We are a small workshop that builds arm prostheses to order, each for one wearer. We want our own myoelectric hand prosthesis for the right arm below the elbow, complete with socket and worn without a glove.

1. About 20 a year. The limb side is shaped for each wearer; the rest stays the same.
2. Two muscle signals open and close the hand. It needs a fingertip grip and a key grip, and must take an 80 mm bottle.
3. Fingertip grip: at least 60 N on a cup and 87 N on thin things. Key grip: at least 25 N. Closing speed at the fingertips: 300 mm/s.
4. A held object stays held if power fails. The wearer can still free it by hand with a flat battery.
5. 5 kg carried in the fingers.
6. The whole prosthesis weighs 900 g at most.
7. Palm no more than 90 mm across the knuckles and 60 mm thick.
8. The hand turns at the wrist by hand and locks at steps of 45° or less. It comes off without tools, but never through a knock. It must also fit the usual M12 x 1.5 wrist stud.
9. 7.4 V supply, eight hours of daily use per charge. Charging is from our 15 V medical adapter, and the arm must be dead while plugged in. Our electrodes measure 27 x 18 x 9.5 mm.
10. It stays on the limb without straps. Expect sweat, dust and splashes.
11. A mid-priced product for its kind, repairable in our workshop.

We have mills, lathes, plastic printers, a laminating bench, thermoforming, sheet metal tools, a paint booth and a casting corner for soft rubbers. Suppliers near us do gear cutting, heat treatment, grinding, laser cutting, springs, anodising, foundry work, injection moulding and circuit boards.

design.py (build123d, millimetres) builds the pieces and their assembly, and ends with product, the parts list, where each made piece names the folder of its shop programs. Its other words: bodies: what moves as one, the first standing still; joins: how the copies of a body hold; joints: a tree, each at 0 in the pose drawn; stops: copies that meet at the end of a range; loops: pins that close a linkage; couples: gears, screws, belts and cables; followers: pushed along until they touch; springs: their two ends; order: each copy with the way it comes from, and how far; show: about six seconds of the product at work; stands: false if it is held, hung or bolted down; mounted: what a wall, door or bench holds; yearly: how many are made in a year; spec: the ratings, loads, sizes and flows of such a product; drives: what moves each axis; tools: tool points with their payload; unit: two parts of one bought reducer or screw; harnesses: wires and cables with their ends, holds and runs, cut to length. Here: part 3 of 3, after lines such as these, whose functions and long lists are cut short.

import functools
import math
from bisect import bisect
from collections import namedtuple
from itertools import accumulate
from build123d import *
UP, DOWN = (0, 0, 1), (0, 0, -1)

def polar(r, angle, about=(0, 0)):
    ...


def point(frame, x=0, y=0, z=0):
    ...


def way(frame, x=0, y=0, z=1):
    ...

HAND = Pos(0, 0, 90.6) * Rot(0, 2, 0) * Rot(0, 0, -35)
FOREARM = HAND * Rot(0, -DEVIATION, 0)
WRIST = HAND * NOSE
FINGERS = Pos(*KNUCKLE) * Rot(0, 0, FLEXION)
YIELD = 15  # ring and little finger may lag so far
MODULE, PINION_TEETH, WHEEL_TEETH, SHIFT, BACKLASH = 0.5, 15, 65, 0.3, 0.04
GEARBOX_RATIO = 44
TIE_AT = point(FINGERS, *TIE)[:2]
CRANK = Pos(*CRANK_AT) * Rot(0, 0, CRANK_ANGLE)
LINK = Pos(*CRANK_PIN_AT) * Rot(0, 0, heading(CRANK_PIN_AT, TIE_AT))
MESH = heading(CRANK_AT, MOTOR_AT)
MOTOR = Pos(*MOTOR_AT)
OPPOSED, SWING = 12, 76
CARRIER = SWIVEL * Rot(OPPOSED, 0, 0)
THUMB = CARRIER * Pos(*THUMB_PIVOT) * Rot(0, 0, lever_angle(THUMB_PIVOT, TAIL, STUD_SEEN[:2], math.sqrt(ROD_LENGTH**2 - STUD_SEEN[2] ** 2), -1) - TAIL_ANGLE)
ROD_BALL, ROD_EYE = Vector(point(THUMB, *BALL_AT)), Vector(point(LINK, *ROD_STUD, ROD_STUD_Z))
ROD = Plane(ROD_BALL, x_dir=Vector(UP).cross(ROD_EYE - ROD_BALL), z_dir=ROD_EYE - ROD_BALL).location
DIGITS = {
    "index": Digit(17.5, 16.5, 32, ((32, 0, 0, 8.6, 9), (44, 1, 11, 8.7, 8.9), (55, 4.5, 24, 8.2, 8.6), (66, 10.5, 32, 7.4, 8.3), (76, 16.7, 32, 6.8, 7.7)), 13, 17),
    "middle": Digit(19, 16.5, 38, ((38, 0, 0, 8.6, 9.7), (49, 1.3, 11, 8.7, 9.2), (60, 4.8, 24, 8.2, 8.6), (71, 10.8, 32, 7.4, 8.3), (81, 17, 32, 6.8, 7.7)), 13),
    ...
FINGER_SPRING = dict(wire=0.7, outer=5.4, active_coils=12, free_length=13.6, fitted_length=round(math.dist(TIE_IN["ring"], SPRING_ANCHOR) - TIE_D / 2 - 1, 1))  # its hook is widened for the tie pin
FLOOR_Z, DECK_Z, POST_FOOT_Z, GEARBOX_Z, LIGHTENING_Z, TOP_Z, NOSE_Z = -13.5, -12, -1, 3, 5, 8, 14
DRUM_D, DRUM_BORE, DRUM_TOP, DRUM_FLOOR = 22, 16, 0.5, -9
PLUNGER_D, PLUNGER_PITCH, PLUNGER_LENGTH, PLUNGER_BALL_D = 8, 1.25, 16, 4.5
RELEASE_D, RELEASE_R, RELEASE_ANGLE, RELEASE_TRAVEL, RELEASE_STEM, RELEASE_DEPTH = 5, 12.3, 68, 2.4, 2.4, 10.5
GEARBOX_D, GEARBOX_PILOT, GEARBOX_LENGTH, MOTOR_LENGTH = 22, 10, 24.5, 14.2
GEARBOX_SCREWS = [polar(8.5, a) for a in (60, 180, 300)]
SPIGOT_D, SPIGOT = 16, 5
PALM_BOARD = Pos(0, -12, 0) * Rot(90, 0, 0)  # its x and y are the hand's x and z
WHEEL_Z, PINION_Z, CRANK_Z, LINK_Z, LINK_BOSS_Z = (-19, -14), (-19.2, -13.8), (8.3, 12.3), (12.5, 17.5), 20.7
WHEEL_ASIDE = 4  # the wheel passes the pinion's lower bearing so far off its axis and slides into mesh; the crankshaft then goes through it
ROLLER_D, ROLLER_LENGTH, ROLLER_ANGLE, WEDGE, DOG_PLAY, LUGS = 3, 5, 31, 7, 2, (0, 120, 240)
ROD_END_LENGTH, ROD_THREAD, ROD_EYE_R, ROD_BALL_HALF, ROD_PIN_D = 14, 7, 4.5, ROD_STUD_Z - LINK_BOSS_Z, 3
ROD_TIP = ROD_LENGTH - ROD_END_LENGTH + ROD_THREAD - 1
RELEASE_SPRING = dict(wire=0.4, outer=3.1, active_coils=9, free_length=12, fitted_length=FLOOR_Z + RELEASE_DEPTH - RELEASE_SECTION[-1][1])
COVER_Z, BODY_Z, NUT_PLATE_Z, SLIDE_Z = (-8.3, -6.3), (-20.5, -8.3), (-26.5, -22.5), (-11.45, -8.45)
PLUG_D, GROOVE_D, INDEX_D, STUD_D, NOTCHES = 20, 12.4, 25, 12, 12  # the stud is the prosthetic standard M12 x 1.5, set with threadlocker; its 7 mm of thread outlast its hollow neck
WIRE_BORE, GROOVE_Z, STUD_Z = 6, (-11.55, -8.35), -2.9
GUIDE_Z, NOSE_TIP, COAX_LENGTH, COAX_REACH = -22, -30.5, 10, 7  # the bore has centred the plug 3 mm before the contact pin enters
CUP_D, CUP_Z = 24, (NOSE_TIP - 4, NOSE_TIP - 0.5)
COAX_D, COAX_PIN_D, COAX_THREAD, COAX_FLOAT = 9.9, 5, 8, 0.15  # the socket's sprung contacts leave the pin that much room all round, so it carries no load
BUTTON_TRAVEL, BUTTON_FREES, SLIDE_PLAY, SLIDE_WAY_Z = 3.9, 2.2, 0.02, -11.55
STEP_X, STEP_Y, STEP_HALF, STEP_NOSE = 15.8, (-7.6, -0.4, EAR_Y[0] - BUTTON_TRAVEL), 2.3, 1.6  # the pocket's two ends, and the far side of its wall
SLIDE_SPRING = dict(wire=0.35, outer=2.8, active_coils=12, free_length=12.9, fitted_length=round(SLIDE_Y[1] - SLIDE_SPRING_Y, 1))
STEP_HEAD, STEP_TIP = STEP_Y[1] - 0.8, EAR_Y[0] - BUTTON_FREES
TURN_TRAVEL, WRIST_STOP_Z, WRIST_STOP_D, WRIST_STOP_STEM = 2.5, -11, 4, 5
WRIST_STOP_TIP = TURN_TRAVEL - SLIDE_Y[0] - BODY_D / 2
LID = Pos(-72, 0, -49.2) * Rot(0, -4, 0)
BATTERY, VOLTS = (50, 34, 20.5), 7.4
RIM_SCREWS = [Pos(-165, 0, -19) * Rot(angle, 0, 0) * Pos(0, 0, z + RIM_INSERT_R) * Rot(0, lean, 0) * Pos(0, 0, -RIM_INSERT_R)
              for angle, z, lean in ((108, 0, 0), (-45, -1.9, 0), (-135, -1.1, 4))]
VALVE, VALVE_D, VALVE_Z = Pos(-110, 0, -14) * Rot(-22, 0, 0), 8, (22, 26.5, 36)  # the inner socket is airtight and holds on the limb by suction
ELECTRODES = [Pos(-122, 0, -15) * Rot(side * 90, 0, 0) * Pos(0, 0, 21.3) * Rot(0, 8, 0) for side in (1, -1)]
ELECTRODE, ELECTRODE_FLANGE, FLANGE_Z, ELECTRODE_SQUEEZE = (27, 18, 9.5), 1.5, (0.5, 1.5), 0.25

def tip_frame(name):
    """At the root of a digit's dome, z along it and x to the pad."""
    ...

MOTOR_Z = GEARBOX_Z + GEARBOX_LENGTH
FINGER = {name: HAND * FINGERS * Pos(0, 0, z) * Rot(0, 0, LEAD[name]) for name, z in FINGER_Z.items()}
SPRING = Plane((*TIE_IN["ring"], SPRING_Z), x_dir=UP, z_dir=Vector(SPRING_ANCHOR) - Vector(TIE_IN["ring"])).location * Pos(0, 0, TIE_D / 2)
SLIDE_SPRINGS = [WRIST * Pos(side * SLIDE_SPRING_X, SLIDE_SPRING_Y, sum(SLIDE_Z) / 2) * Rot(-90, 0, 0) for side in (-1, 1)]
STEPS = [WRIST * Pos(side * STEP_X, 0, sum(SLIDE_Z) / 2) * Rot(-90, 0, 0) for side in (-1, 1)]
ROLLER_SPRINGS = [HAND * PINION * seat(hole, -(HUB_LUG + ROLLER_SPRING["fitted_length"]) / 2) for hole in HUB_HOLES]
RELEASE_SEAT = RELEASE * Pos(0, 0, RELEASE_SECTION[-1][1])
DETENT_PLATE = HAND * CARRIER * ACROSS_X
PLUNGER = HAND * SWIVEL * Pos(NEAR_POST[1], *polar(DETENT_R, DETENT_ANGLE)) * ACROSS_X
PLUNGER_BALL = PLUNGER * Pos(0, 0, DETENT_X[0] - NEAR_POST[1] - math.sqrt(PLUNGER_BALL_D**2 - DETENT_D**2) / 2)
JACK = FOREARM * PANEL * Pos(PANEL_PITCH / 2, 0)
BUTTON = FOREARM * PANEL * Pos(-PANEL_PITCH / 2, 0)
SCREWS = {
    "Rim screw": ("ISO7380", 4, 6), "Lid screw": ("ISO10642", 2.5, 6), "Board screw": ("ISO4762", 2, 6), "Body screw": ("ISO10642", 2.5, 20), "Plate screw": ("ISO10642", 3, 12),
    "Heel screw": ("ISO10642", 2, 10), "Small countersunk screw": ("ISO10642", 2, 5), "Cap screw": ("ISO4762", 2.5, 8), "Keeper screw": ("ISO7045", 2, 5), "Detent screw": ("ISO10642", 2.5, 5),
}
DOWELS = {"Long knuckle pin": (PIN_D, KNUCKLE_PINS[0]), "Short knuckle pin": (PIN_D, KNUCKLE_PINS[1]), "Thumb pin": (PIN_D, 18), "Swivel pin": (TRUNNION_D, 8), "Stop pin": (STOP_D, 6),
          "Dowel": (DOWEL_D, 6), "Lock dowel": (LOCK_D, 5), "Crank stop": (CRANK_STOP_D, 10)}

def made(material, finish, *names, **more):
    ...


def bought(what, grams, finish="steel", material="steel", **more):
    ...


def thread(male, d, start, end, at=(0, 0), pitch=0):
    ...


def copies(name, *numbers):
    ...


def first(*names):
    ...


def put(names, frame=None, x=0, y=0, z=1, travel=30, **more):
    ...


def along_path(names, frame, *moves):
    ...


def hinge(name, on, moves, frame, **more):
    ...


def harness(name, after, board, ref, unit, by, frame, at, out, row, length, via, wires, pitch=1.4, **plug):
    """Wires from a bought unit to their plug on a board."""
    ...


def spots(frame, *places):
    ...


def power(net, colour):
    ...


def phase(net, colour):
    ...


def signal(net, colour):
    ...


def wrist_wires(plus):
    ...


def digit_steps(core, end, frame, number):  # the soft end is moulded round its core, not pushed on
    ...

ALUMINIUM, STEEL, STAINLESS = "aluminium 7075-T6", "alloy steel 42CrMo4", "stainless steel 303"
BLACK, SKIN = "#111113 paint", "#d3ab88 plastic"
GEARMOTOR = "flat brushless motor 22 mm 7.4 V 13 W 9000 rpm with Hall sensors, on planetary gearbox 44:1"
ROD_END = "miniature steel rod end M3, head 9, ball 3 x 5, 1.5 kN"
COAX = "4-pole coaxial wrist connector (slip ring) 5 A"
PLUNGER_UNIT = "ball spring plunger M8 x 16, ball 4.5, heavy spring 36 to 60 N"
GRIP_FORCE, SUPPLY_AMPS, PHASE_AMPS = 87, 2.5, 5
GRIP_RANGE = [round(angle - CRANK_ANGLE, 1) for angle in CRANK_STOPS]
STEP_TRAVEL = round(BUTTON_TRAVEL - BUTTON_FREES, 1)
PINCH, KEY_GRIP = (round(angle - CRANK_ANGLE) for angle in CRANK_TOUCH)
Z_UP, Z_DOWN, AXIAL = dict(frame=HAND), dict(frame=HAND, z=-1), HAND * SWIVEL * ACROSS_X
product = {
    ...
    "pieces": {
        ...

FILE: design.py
        **made(ALUMINIUM, "black anodised aluminium", "Chassis", "Gear cover", "Finger link", "Thumb carrier"),
        **made(ALUMINIUM, "#8b919a anodised aluminium", "Index finger", "Middle finger", "Ring finger", "Little finger", "Thumb"),
        **made(ALUMINIUM, "aluminium", "Lamination ring", "Wrist body", "Wrist cover", "Nut plate"),
        **made(ALUMINIUM, "aluminium", "Wrist plate", threads=[thread(False, STUD_D, STUD_Z, SPIGOT)]),
        **made(STAINLESS, "stainless steel", "Wrist insert", threads=[thread(True, STUD_D, STUD_Z, SPIGOT)]),
        **made(STEEL, "blackened steel", "Thumb rod", threads=[thread(True, 3, ROD_TIP - ROD_THREAD, ROD_TIP)]),
        **made("stainless steel 304", "stainless steel", "Slide spring", "Step spring", "Grip release spring"),
        **made(STAINLESS, "stainless steel", "Step pin"),
        **made(STAINLESS, "stainless steel", "Wrist stop", threads=[thread(True, WRIST_STOP_D, WRIST_STOP_TIP, 0)]),
        **made("stainless spring steel 301", "stainless steel", "Ball keeper"),
        **made("phosphor bronze", "bronze", "Lock slide"),
        **made(STEEL, "steel", "Pinion", "Main wheel", "Crankshaft", "Backstop driver"),
        **made("bearing steel 100Cr6", "steel", "Backstop drum", "Backstop hub"),
        **made("stainless steel 420", "stainless steel", "Crank pin", "Tie pin", "Rod pin", "Grip release pin", "Detent plate"),
        **made("spring steel", "steel", "Roller spring", "Finger spring"),
        **made("silicone", SKIN, "Index end", "Middle end", "Ring end", "Little end", "Thumb end"),
        **made("rubber NBR", "#b81f2d plastic", "Grip tip"),
        **made("FR4", "green plastic", "Palm board", "Socket board"),
        **{name: {"bought": f"{standard} M{d}x{length}", "finish": "stainless steel"} for name, (standard, d, length) in SCREWS.items()},
        **{name: {"bought": f"ISO2338 {d}x{length}"} for name, (d, length) in DOWELS.items()},
        "Small insert": {"bought": "INSERT M2x3"},
        "Lid insert": {"bought": "INSERT M2.5x4"},
        "Rim insert": {"bought": "INSERT M4x4"},
        "Motor stator": bought(GEARMOTOR, 18),
        "Motor rotor": bought(GEARMOTOR, 10),
        "Gearbox sun": bought(GEARMOTOR, 0.6),
        "Gearbox housing": bought(GEARMOTOR, 32, threads=[thread(False, 2, GEARBOX_Z, GEARBOX_Z + 5, at) for at in GEARBOX_SCREWS]),
        "Gearbox output": bought(GEARMOTOR, 22),
        "Pinion bearing inner": {"bought": "BEARING 695"},
        "Pinion bearing outer": {"bought": "BEARING 695"},
        "Wheel bearing inner": {"bought": "BEARING 625"},
        "Wheel bearing outer": {"bought": "BEARING 625"},
        "Backstop roller": bought("cylindrical roller DIN 5402 3 x 5, hardened and ground", 0.27),
        "Magnet": bought("neodymium magnet 3 x 3, N45", 0.16),
        "Needle bearing": bought("drawn cup needle bearing HK0808 8 x 12 x 8", 2.7),
        "Digit bush": bought("flanged polymer plain bush 5 x 6 x 3.5, flange 10, 80 MPa", 0.1, "#26272a plastic", "PA6-GF30"),
        "Link bush": bought("polymer plain bush 5 x 6 x 5, 80 MPa", 0.1, "#26272a plastic", "PA6-GF30"),
        "Tie bush": bought("flanged polymer plain bush 6 x 7 x 8, flange 11, 80 MPa", 0.16, "#26272a plastic", "PA6-GF30"),
        "Tie clip": {"bought": "DIN6799 3.2"},
        "Rod clip": {"bought": "DIN6799 2.3"},
        "Rod end": bought(ROD_END, 1.8, "blackened steel", threads=[thread(False, 3, -ROD_END_LENGTH, ROD_THREAD - ROD_END_LENGTH)]),
        "Rod end ball": bought(ROD_END, 0.8),
        "Plunger body": bought(PLUNGER_UNIT, 3.7, threads=[thread(True, PLUNGER_D, -PLUNGER_LENGTH, 0, pitch=PLUNGER_PITCH)]),
        "Plunger ball": bought(PLUNGER_UNIT, 0.37),
        "Spring anchor": bought("grooved pin with neck, DIN 1469 C 2 x 10", 0.2),
        "Cable bush": bought("nylon snap bush for an 8 mm hole", 0.1, "black plastic", "PA6"),
        "Board spacer": bought("nylon spacer 2.2 x 4 x 1.5", 0.02, "white plastic", "PA6"),
        "Coaxial plug": bought(COAX, 3, "brass", "brass", threads=[thread(True, COAX_THREAD, *CUP_Z)]),
        "Coaxial socket": bought(COAX, 2, "black plastic", "PA6"),
        "Battery": bought("lithium polymer battery 2S 7.4 V 2000 mAh with protection circuit, balancer and thermistor", 76, "#2b59a8 plastic", "ABS"),
        "Electrode": bought("EMG electrode with amplifier, 27 x 18 x 9.5, in a soft flanged case for suction sockets, 7.4 V 1 mA", 4.5, "#c9b79c plastic", "TPE"),
        "Suction valve": bought("one-way socket valve with push release, in a soft plug for an 8 mm hole", 1.2, "black plastic", "TPE"),
        "Power button": bought("latching push button switch M8, 24 V 0.5 A", 2.5, "black plastic", "aluminium 6061-T6", threads=[thread(True, 8, -8, 0)]),
        "Charge socket": {"bought": "JACK 5.5x2.1"},
        "Panel nut": bought("panel nut M8 x 1, 10 across flats", 0.6, threads=[thread(False, 8, 0, 2)]),
    },
    # The finger springs stretch between the pair and their fingers, the needles roll in their cup, and the backstop's rollers give way 0.75 mm to the dogs
    "bodies": {
        "socket": ["Outer socket-1"],
        "slide": first("Lock slide", "Lock dowel", "Release button"),
        **{f"step {k}": [f"Step pin-{k}"] for k in (1, 2)},
        "palm": first("Chassis", "Wrist insert", "Coaxial socket", "Wrist plate", "Heel shell", "Back shell", "Palm shell", "Motor stator", "Gearbox housing", "Needle bearing", "Crank stop",
                      "Wheel bearing outer", "Gear cover", "Long knuckle pin", "Short knuckle pin", "Plunger body", "Palm board", "Cable bush", "Stop pin", "Grip release spring")
        + copies("Plate screw", 1, 2, 3, 4) + copies("Heel screw", 1, 2) + copies("Small insert", 3, 4) + copies("Small countersunk screw", 1, 2, 3, 4, 5, 6) + copies("Pinion bearing outer", 2)
        + copies("Dowel", 1, 2) + copies("Cap screw", 1, 2, 3, 4, 5) + copies("Swivel pin", 1, 2) + copies("Board screw", 3, 4) + copies("Board spacer", 1, 2),
        "rotor": first("Motor rotor", "Gearbox sun"),
        "output": first("Gearbox output", "Backstop driver"),
        "drum": first("Backstop drum", "Pinion bearing outer"),
        "release": first("Grip release pin", "Grip release knob"),
        "pinion": first("Pinion", "Backstop hub") + copies("Pinion bearing inner", 1, 2) + copies("Backstop roller", *range(1, 7)) + copies("Roller spring", 1, 2, 3),
        "crank": first("Crankshaft", "Main wheel", "Crank pin", "Wheel bearing inner", "Magnet"),
        "link": first("Finger link", "Rod pin", "Rod end ball", "Rod clip", "Link bush", "Tie bush"),
        "finger pair": first("Index finger", "Middle finger", "Index end", "Middle end", "Tie pin", "Tie clip") + copies("Grip tip", 1, 2) + copies("Digit bush", 1, 2, 3, 4) + copies("Finger spring", 1, 2),
        "ring finger": first("Ring finger", "Ring end", "Spring anchor") + copies("Digit bush", 5, 6),
        "little finger": first("Little finger", "Little end") + ["Spring anchor-2"] + copies("Digit bush", 7, 8),
        "carrier": first("Thumb carrier", "Thumb pin", "Detent plate") + copies("Detent screw", 1, 2) + ["Magnet-2"],
        "detent": ["Plunger ball-1"],
        "thumb": first("Thumb", "Thumb end", "Ball keeper", "Keeper screw") + copies("Digit bush", 9, 10),
        "rod": first("Thumb rod", "Rod end"),
    },
    # Screws in metal, the plunger and the thumb rod, whose thread sets where the pads meet, take threadlocker. The wrist stop is turned by hand and takes none.
    # Bushes, dowels and bearings are drawn at their nominal size; the inserts are melted in, the cable bush snaps in and the grip tips are stretched on
    # The battery is stuck on with foam tape
    "joins": [
        ["Lamination ring-1", "Outer socket-1", "glue"], ["Wrist collar-1", "Outer socket-1", "glue"], ["Battery-1", "Battery lid-1", "glue"],
        ["Release button-1", "Lock slide-1", "glue"], ["Coaxial socket-1", "Wrist insert-1", "glue"],
        ["Main wheel-1", "Crankshaft-1", "glue"], ["Magnet-1", "Crankshaft-1", "glue"], ["Magnet-2", "Detent plate-1", "glue"], ["Grip release knob-1", "Grip release pin-1", "glue"],
        *[[f"{name} end-1", f"{name} finger-1", "overmould"] for name in ("Index", "Middle", "Ring", "Little")], ["Thumb end-1", "Thumb-1", "overmould"],
        *[[guest, host, "press"] for host, guests in {
            "Inner socket-1": copies("Rim insert", 1, 2, 3) + copies("Electrode", 1, 2) + ["Suction valve-1"],
            "Outer socket-1": copies("Lid insert", 1, 2) + copies("Small insert", 1, 2),
            "Heel shell-1": copies("Small insert", 3, 4),
            "Lock slide-1": ["Lock dowel-1"],
            "Chassis-1": first("Crank stop", "Needle bearing", "Long knuckle pin", "Short knuckle pin", "Cable bush", "Stop pin") + copies("Dowel", 1, 2) + copies("Swivel pin", 1, 2),
            "Gear cover-1": ["Wheel bearing outer-1"],
            "Pinion-1": copies("Pinion bearing inner", 1, 2),
            "Crankshaft-1": first("Crank pin", "Wheel bearing inner"),
            "Finger link-1": first("Rod pin", "Link bush", "Tie bush"),
            "Index finger-1": ["Tie pin-1"] + copies("Digit bush", 1, 2),
            "Middle finger-1": ["Tie pin-1"] + copies("Digit bush", 3, 4),
            "Ring finger-1": ["Spring anchor-1"] + copies("Digit bush", 5, 6),
            "Little finger-1": ["Spring anchor-2"] + copies("Digit bush", 7, 8),
            "Thumb-1": copies("Digit bush", 9, 10),
            "Thumb carrier-1": ["Thumb pin-1"],
            "Index end-1": ["Grip tip-1"],
            "Middle end-1": ["Grip tip-2"],
        }.items() for guest in guests],
    ],
    "joints": [
        {"name": "wrist button", "type": "slide", "on": "socket", "moves": "slide", "at": point(WRIST, 0, 0, sum(SLIDE_Z) / 2), "axis": way(WRIST, 0, -1, 0), "range": [0, TURN_TRAVEL]},
        *[{"name": f"step {k}", "type": "slide", "on": "socket", "moves": f"step {k}", "at": point(at), "axis": way(at, z=-1), "range": [0, STEP_TRAVEL]} for k, at in enumerate(STEPS, 1)],
        # With the wrist stop turned back and the button pressed right in, the hand also pulls off along this axis
        hinge("wrist turn", "socket", "palm", WRIST * Pos(0, 0, -15), after={"wrist button": BUTTON_FREES}, holds_by=["Lock dowel-1", "Wrist insert-1"]),
        hinge("grip", "palm", "crank", HAND * CRANK, range=GRIP_RANGE),
        hinge("pinion", "palm", "pinion", HAND * MOTOR * Pos(0, 0, FLOOR_Z)),
        {"name": "grip release", "type": "slide", "on": "palm", "moves": "release", "at": point(RELEASE_SEAT), "axis": way(HAND), "range": [0, RELEASE_TRAVEL]},
        hinge("drum", "palm", "drum", HAND * MOTOR * Pos(0, 0, DRUM_FLOOR), after={"grip release": RELEASE_TRAVEL}, holds_by=["Grip release pin-1", "Backstop drum-1"]),
        # The backstop's lost motion: the gearbox output turns in the palm, its angle counts from the pinion
        hinge("driver play", "pinion", "output", HAND * MOTOR * Pos(0, 0, GEARBOX_Z), range=[-DOG_PLAY, DOG_PLAY]),
        hinge("rotor", "palm", "rotor", HAND * MOTOR * Pos(0, 0, MOTOR_Z)),
        hinge("link", "crank", "link", HAND * LINK * Pos(0, 0, sum(LINK_Z) / 2)),
        hinge("knuckle", "palm", "finger pair", FINGER["middle"]),
        # Ring and little finger turn on a pin in the palm; their angle counts from the pair, which turns on the same line
        *[hinge(f"{name} knuckle", "finger pair", f"{name} finger", FINGER[name], range=[-YIELD, 0]) for name in ("ring", "little")],
        hinge("thumb swivel", "palm", "carrier", AXIAL, range=[0, SWING], holds_by=["Plunger ball-1", "Detent plate-1"]),
        {"name": "detent", "type": "slide", "on": "palm", "moves": "detent", "at": point(PLUNGER_BALL), "axis": way(PLUNGER), "range": [-1.15, 0]},
        hinge("thumb", "carrier", "thumb", HAND * THUMB),
        {"name": "rod", "type": "ball", "on": "link", "moves": "rod", "at": point(HAND, *ROD_EYE), "axis": way(HAND * ROD), "range": [-20, 20]},  # it swings freely round its pin
    ],
    "stops": [
        *[{"joint": "wrist button", "at": at, "between": ["Lock slide-1", end]} for at, end in ((0, "Wrist body-1"), (TURN_TRAVEL, "Wrist stop-1"))],
        *[{"joint": f"step {k}", "at": 0, "between": [f"Step pin-{k}", "Wrist body-1"]} for k in (1, 2)],
        *[{"joint": "grip", "at": at, "between": ["Main wheel-1", "Crank stop-1"]} for at in GRIP_RANGE],
        {"joint": "grip release", "at": 0, "between": ["Grip release pin-1", "Gear cover-1"]},
        {"joint": "grip release", "at": RELEASE_TRAVEL, "between": ["Grip release knob-1", "Gear cover-1"]},
        *[{"joint": "driver play", "at": at, "between": ["Backstop driver-1", f"Backstop roller-{k}"]} for k, at in enumerate((DOG_PLAY, -DOG_PLAY), 1)],
        *[{"joint": "thumb swivel", "at": at, "between": ["Detent plate-1", "Stop pin-1"]} for at in (0, SWING)],
        *[{"joint": f"{name} knuckle", "at": at, "between": [f"{name.title()} finger-1", "Tie pin-1"]} for name in ("ring", "little") for at in (-YIELD, 0)],
    ],
    "loops": [
        {"between": ["link", "finger pair"], "at": point(HAND, *TIE_AT, LINK_Z[1]), "axis": way(HAND)},
        {"between": ["rod", "thumb"], "at": point(HAND * ROD), "axis": way(HAND * ROD), "type": "ball"},
    ],
    "couples": [
        {"follows": "pinion", "drive": "grip", "ratio": -WHEEL_TEETH / PINION_TEETH, "between": ["Pinion-1", "Main wheel-1"]},
        {"follows": "rotor", "drive": "pinion", "ratio": GEARBOX_RATIO, "between": ["Gearbox sun-1", "Gearbox output-1"], "unit": True},
    ],
    "followers": [
        {"joint": "detent", "between": ["Plunger ball-1", "Detent plate-1"], "toward": 1},
        *[{"joint": f"step {k}", "between": [f"Step pin-{k}", "Lock slide-1"], "toward": -1} for k in (1, 2)],
    ],
    "springs": [
        *[{"copy": f"Finger spring-{k}", "from": ["finger pair", point(FINGER[name] * SPRING)], "to": [f"{name} finger", point(FINGER[name] * SPRING, 0, 0, FINGER_SPRING["fitted_length"])]}
          for k, name in enumerate(("ring", "little"), 1)],
        *[{"copy": f"Slide spring-{k}", "from": ["socket", point(at)], "to": ["slide", point(at, 0, 0, SLIDE_SPRING["fitted_length"])]} for k, at in enumerate(SLIDE_SPRINGS, 1)],
        *[{"copy": f"Step spring-{k}", "from": ["socket", point(at, 0, 0, STEP_Y[0])], "to": [f"step {k}", point(at, 0, 0, STEP_HEAD)]} for k, at in enumerate(STEPS, 1)],
        {"copy": "Grip release spring-1", "from": ["release", point(RELEASE_SEAT)], "to": ["palm", point(RELEASE_SEAT, 0, 0, RELEASE_SPRING["fitted_length"])]},
    ],
    # 14 mNm rated and 39 mNm at 5 A, through 44:1 at 84 %, less the backstop's drag, and 65/15 at 97 %. The tips close by 70 mm a radian of the crank at most:
    # 345 mm/s and, after the joints' friction, 67 N there. The current's limit follows the crank's angle and the thumb's place: 87 N on things under 20 mm, 30 N in the lateral grip.
    # The brake is the backstop, which works without current
    "drives": [{"joint": "grip", "by": ["Motor stator-1", "Motor rotor-1"], "rated": 1.8, "peak": 5.6, "speed": 283, "brake": True}],
    "tools": [{"on": "Middle finger-1", "at": point(FINGER["middle"], 45, 10), "payload_kg": 5}],
    # Rails: 7.4 V from the battery (1.8 A; 2.5 A for the moment in which the bridge pulses 5 A into the standing motor) through a 3 A fuse, a MOSFET that the power button works,
    # 3 A plugs and the wrist's slip ring to the bridge, and through a 6 A plug to the motor; 7.4 V, 2 mA filtered for the electrodes; 3.3 V, 25 mA from the palm board for its controller,
    # its two position sensors and the motor's Hall sensors. A 15 V medical adapter (0.6 A) feeds the socket board's charger, which reads the pack's thermistor and switches the arm off.
    # The electrodes' signals cross the slip ring to two analogue inputs. With the battery flat, the knob at the hand's lower edge frees a grip.
    "harnesses": [
        harness("Battery lead", "Board screw-1", "Socket board-1", "J1", "Battery-1", "lead", FOREARM * LID, (-8, -8, BATTERY[2]), UP, (1, 0, 0), 85,
                spots(FOREARM, (-76, -13, -18), (-60, -18, -20), (-55, -8, -14)), [power("CELLS", "red"), signal("NTC", "white"), power("GND", "black")], pitch=1.5),
        harness("Arm lead", "Board screw-1", "Socket board-1", "J2", "Coaxial plug-1", "lead", WRIST, (0, 0, CUP_Z[0] - 3), DOWN, (0, -1, 0), 36,
                spots(FOREARM, (-45, -3, -13)), wrist_wires("VBAT"), pitch=1.5),
        harness("Button lead", "Panel nut-1", "Socket board-1", "J5", "Power button-1", "lead", BUTTON, (0, 0, -16), DOWN, (1, 0, 0), 30, [], [signal("GATE", "blue"), signal("RUN", "white")]),
        harness("Charge lead", "Charge socket-1", "Socket board-1", "J6", "Charge socket-1", "solder", JACK, (0, 0, -13), DOWN, (1, 0, 0), 27, [],
                [("CHARGE", "AWG26 silicone red", 0.8), ("GND", "AWG26 silicone black", 0.8)], pitch=3),
        *[harness(f"Electrode lead {k}", "@liner", "Socket board-1", ref, f"Electrode-{k}", "lead", FOREARM * at, (ELECTRODE[0] / 2, 0, 6.5), (1, 0, 0), (0, 1, 0), 62,
                  spots(FOREARM, (-85, side * 18, -14)), [signal("SENSE", "red"), signal(net, colour), signal("GND", "black")], pitch=1, keyed="by the colour of the middle wire")
          for k, at, ref, side, net, colour in zip((1, 2), ELECTRODES, ("J3", "J4"), (-1, 1), ("EMG_OPEN", "EMG_CLOSE"), ("white", "yellow"))],
        # A draw cord brings the hand lead through the chassis; it reaches 30 mm beyond the heel, where its housing is loaded and plugged in from the open side
        harness("Hand lead", "Coaxial socket-1", "Palm board-1", "J1", "Coaxial socket-1", "lead", WRIST, (0, 0, NOSE_TIP + COAX_LENGTH), UP, (1, 0, 0), 92,
                spots(HAND, (6, 0, 1.6), (10.5, -5, 2.5), (10.5, -12, 2), (11.5, -16, -4), (16, -16.3, -11.5), (25, -16.3, -10.5), (33, -17, -9), (37, -16.5, -3)), wrist_wires("SUPPLY"), fitted_in_place=True),
        harness("Motor lead", "Board screw-3", "Palm board-1", "J2", "Motor stator-1", "lead", HAND * MOTOR * Rot(0, 0, 220), (GEARBOX_D / 2, 0, MOTOR_Z + 9), (1, -0.7, 0), DOWN, 15, [],
                [phase("PHASE_A", "yellow"), phase("PHASE_B", "green"), phase("PHASE_C", "blue")], pitch=1.8),
        harness("Hall lead", "Board screw-3", "Palm board-1", "J3", "Motor stator-1", "lead", HAND * MOTOR * Rot(0, 0, 195), (GEARBOX_D / 2, 0, MOTOR_Z + 6), (1, -0.2, 0), UP, 27, [],
                [signal("+3V3", "red"), signal("GND", "black"), signal("HALL_A", "yellow"), signal("HALL_B", "green"), signal("HALL_C", "blue")], pitch=1),
    ],
    "order": [
        put("Outer socket-1"),
        put(copies("Lid insert", 1, 2), FOREARM * LID, z=-1),
        put(copies("Small insert", 1, 2), FOREARM, z=-1, travel=80),
        {"group": "slide", "steps": [put("Lock slide-1"), put("Lock dowel-1", WRIST), put("Release button-1", WRIST, 0, 1, 0)]},
        *[{"group": f"step {k}", "steps": [put(f"Step pin-{k}"), put(f"Step spring-{k}", at, z=-1)]} for k, at in enumerate(STEPS, 1)],

        {"group": "wrist", "steps": [
            put("Lamination ring-1"), put("Wrist body-1", WRIST), put("@slide", WRIST), put(copies("Slide spring", 1, 2), WRIST), put("@step 1", WRIST), put("@step 2", WRIST),
            put("Wrist cover-1", WRIST), put("Nut plate-1", WRIST, z=-1), put(copies("Body screw", 1, 2, 3, 4), WRIST), put("Coaxial plug-1", WRIST, z=-1)]},
        put("@wrist", WRIST),
        put("Wrist collar-1", WRIST),
        put("Socket board-1", FOREARM, -0.17, 0, -1, travel=80),
        put(copies("Board screw", 1, 2), FOREARM, z=-1, travel=80),
        put("Charge socket-1", JACK),
        put("Power button-1", BUTTON),
        along_path(copies("Panel nut", 1, 2), JACK, (0, 0, -18), (-10, 50, 0)),
        {"group": "liner", "steps": [
            put("Inner socket-1"), *[put(f"Rim insert-{k}", FOREARM * at) for k, at in enumerate(RIM_SCREWS, 1)],
            *[along_path([f"Electrode-{k}"], FOREARM * at, (0, 0, -20), (-90, 0, -12)) for k, at in enumerate(ELECTRODES, 1)]]},
        along_path(["@liner"], FOREARM, (-16, 0.3, -1), (-90, 0, -8.5)),
        *[put(f"Rim screw-{k}", FOREARM * at) for k, at in enumerate(RIM_SCREWS, 1)],
        put("Suction valve-1", FOREARM * VALVE),
        {"group": "lid", "steps": [put("Battery lid-1"), put("Battery-1", FOREARM * LID)]},
        put("@lid", FOREARM * LID, z=-1, travel=40),
        put(copies("Lid screw", 1, 2), FOREARM * LID, z=-1),
        # Both bearings are pressed onto the bare pinion by their inner rings, with its other end on the anvil; their outer rings slip into drum and cover
        {"group": "pinion", "steps": [
            put("Pinion-1"), put(first("Pinion bearing inner", "Pinion bearing outer"), **Z_UP), put(["Pinion bearing inner-2", "Pinion bearing outer-2"], **Z_DOWN)]},
        {"group": "hub", "steps": [put("Backstop hub-1"), *[put(f"Roller spring-{k}", at, travel=10) for k, at in enumerate(ROLLER_SPRINGS, 1)]]},
        {"group": "backstop", "steps": [put("Backstop drum-1"), put("@pinion", **Z_DOWN), put("@hub", **Z_UP), put(copies("Backstop roller", *range(1, 7)), **Z_UP), put("Backstop driver-1", **Z_UP)]},
        {"group": "link", "steps": [put("Finger link-1"), put("Link bush-1", **Z_UP), put(first("Tie bush", "Rod pin"), **Z_DOWN)]},
        {"group": "crank", "steps": [put("Crankshaft-1"), put("Magnet-1", HAND * CRANK, -1, 0, 0), put("@link", **Z_UP), put("Crank pin-1", **Z_UP)]},
        {"group": "cover", "steps": [put("Gear cover-1"), put(first("Wheel bearing inner", "Wheel bearing outer"), **Z_UP)]},
        *[{"group": name, "steps": digit_steps(f"{name.title()} finger-1", f"{name.title()} end-1", FINGER[name], k) + [put(f"Grip tip-{k}", FINGER[name] * tip_frame(name))]}
          for k, name in enumerate(("index", "middle"), 1)],
        *[{"group": name, "steps": digit_steps(f"{name.title()} finger-1", f"{name.title()} end-1", FINGER[name], k + 2) + [put(f"Spring anchor-{k}", **Z_UP)]} for k, name in enumerate(("ring", "little"), 1)],
        {"group": "thumb", "steps": digit_steps("Thumb-1", "Thumb end-1", HAND * THUMB, 5) + [put(name, HAND * THUMB) for name in first("Thumb rod", "Ball keeper", "Keeper screw")]},
        {"group": "carrier", "steps": [
            put("Thumb carrier-1"), put("Detent plate-1", DETENT_PLATE, z=-1), put(copies("Detent screw", 1, 2), DETENT_PLATE, z=-1), put("Magnet-2", DETENT_PLATE, travel=50),
            along_path(["@thumb"], HAND * CARRIER, (-4, 5, 0), (0, 40, 0)), put("Thumb pin-1", HAND * THUMB), put(first("Rod end", "Rod end ball"), HAND * ROD)]},
        {"group": "heel", "steps": [put("Heel shell-1"), put(copies("Small insert", 3, 4), WRIST, z=-1), put("Wrist plate-1", WRIST, z=-1), put(copies("Heel screw", 1, 2), WRIST, z=-1)]},
        {"group": "hand", "steps": [
            put("Chassis-1"),
            put("Needle bearing-1", **Z_UP, travel=60),
            put(first("Gearbox housing", "Gearbox output", "Gearbox sun", "Motor stator", "Motor rotor"), **Z_UP, travel=70),
            put(copies("Small countersunk screw", 1, 2, 3), **Z_DOWN),
            put("Crank stop-1", **Z_DOWN),
            put("@backstop", **Z_DOWN),
            put("Grip release spring-1", **Z_DOWN),
            put("Grip release pin-1", **Z_DOWN),
            along_path(["Main wheel-1"], HAND, polar(-WHEEL_ASIDE, MESH), (0, 0, -30)),
            put("@crank", **Z_UP, travel=80),
            put(copies("Dowel", 1, 2), **Z_DOWN),
            put("@cover", **Z_DOWN),
            put(copies("Cap screw", 1, 2, 3), **Z_DOWN),
            put("Grip release knob-1", **Z_DOWN),
            *[put(f"@{name}", at, 1, 0, 0) for name, at in FINGER.items()],
            put("Long knuckle pin-1", **Z_UP, travel=50),
            put("Short knuckle pin-1", **Z_DOWN, travel=40),
            put("Tie pin-1", **Z_DOWN, travel=80),
            put("Tie clip-1", HAND * FINGERS, 0, 1, 0),
            put(copies("Finger spring", 1, 2), HAND * FINGERS, 0.45, 1, 0),
            put("@carrier", **Z_UP, travel=50),
            put(["Swivel pin-1", "Stop pin-1"], AXIAL, z=-1),
            put("Swivel pin-2", AXIAL, travel=12),
            put(first("Plunger body", "Plunger ball"), AXIAL, z=-1),
            put("Rod clip-1", HAND * LINK, 0, 1, 0),
            put(copies("Board spacer", 1, 2) + ["Cable bush-1"], HAND * PALM_BOARD),
            put("Palm board-1", HAND * PALM_BOARD),
            put(copies("Board screw", 3, 4), HAND * PALM_BOARD),
            put("@heel", WRIST, z=-1, travel=45),
            put(copies("Plate screw", 1, 2, 3, 4), WRIST, z=-1),
            put("Wrist insert-1", WRIST, z=-1),
            put("Coaxial socket-1", WRIST, z=-1),
            put("Back shell-1", HAND, 0, -1, 0),
            put("Small countersunk screw-4", **Z_DOWN),
            put("Small countersunk screw-5", **Z_UP),
            along_path(["Palm shell-1"], HAND, (0, 24, 0), (26, 12, 0), (18, 20, 0), (20, 60, 0)),
            put("Small countersunk screw-6", **Z_UP),
            put(copies("Cap screw", 4, 5), HAND, 0, 1, 0)]},
        put("@hand", WRIST, travel=40, aside={name: Vector(way(WRIST, 0, -1, 0)) * travel for names, travel in (
            (first("Lock slide", "Lock dowel", "Release button"), BUTTON_TRAVEL), (copies("Step pin", 1, 2), STEP_TRAVEL)) for name in names}),
        put("Wrist stop-1", WRIST, 0, -1, 0),
    ],
    "show": [
        {"move": {"grip": -60, "thumb swivel": 0}, "seconds": 0.7},
        {"move": {"grip": PINCH, "thumb swivel": 0}, "seconds": 1},
        {"move": {"grip": -30, "thumb swivel": 0}, "seconds": 0.6},
        {"move": {"wrist button": BUTTON_FREES}, "seconds": 0.2},
        {"move": {"wrist turn": -90}, "seconds": 0.9},
        {"move": {"wrist button": 0}, "seconds": 0.2},
        {"move": {"grip": PINCH, "thumb swivel": 0}, "seconds": 0.7},
        {"move": {"grip": -30, "thumb swivel": 0}, "seconds": 0.6},
        {"move": {"grip": -30, "thumb swivel": SWING}, "seconds": 0.7},
        {"move": {"grip": KEY_GRIP, "thumb swivel": SWING}, "seconds": 0.9},
        {"move": {"grip release": RELEASE_TRAVEL}, "seconds": 0.3},
        {"move": {"grip": KEY_GRIP - 360 * PINION_TEETH / WHEEL_TEETH, "drum": 360, "thumb swivel": SWING}, "seconds": 0.9},
        {"move": {"grip release": 0}, "seconds": 0.2},
    ],
    "stands": False,
    "mounted": ["Inner socket-1"],  # it is worn on the forearm
    "spec": {"grams": 900, "volts": VOLTS, "run_hours": 8, "mates": [["Wrist plate-1", "M12x1.5"]],
             "loads": [{"on": "Index finger-1", "newtons": GRIP_FORCE / 2, "way": way(FINGER["index"], 0.5, -0.87, 0), "at": point(FINGER["index"], *DIGITS["index"].rows[-1][:2])},
                       {"on": "Thumb-1", "newtons": GRIP_FORCE, "way": way(HAND * THUMB, 0.3, 0.95, 0), "at": point(HAND * THUMB, *DIGITS["thumb"].rows[-1][:2])}]},
}
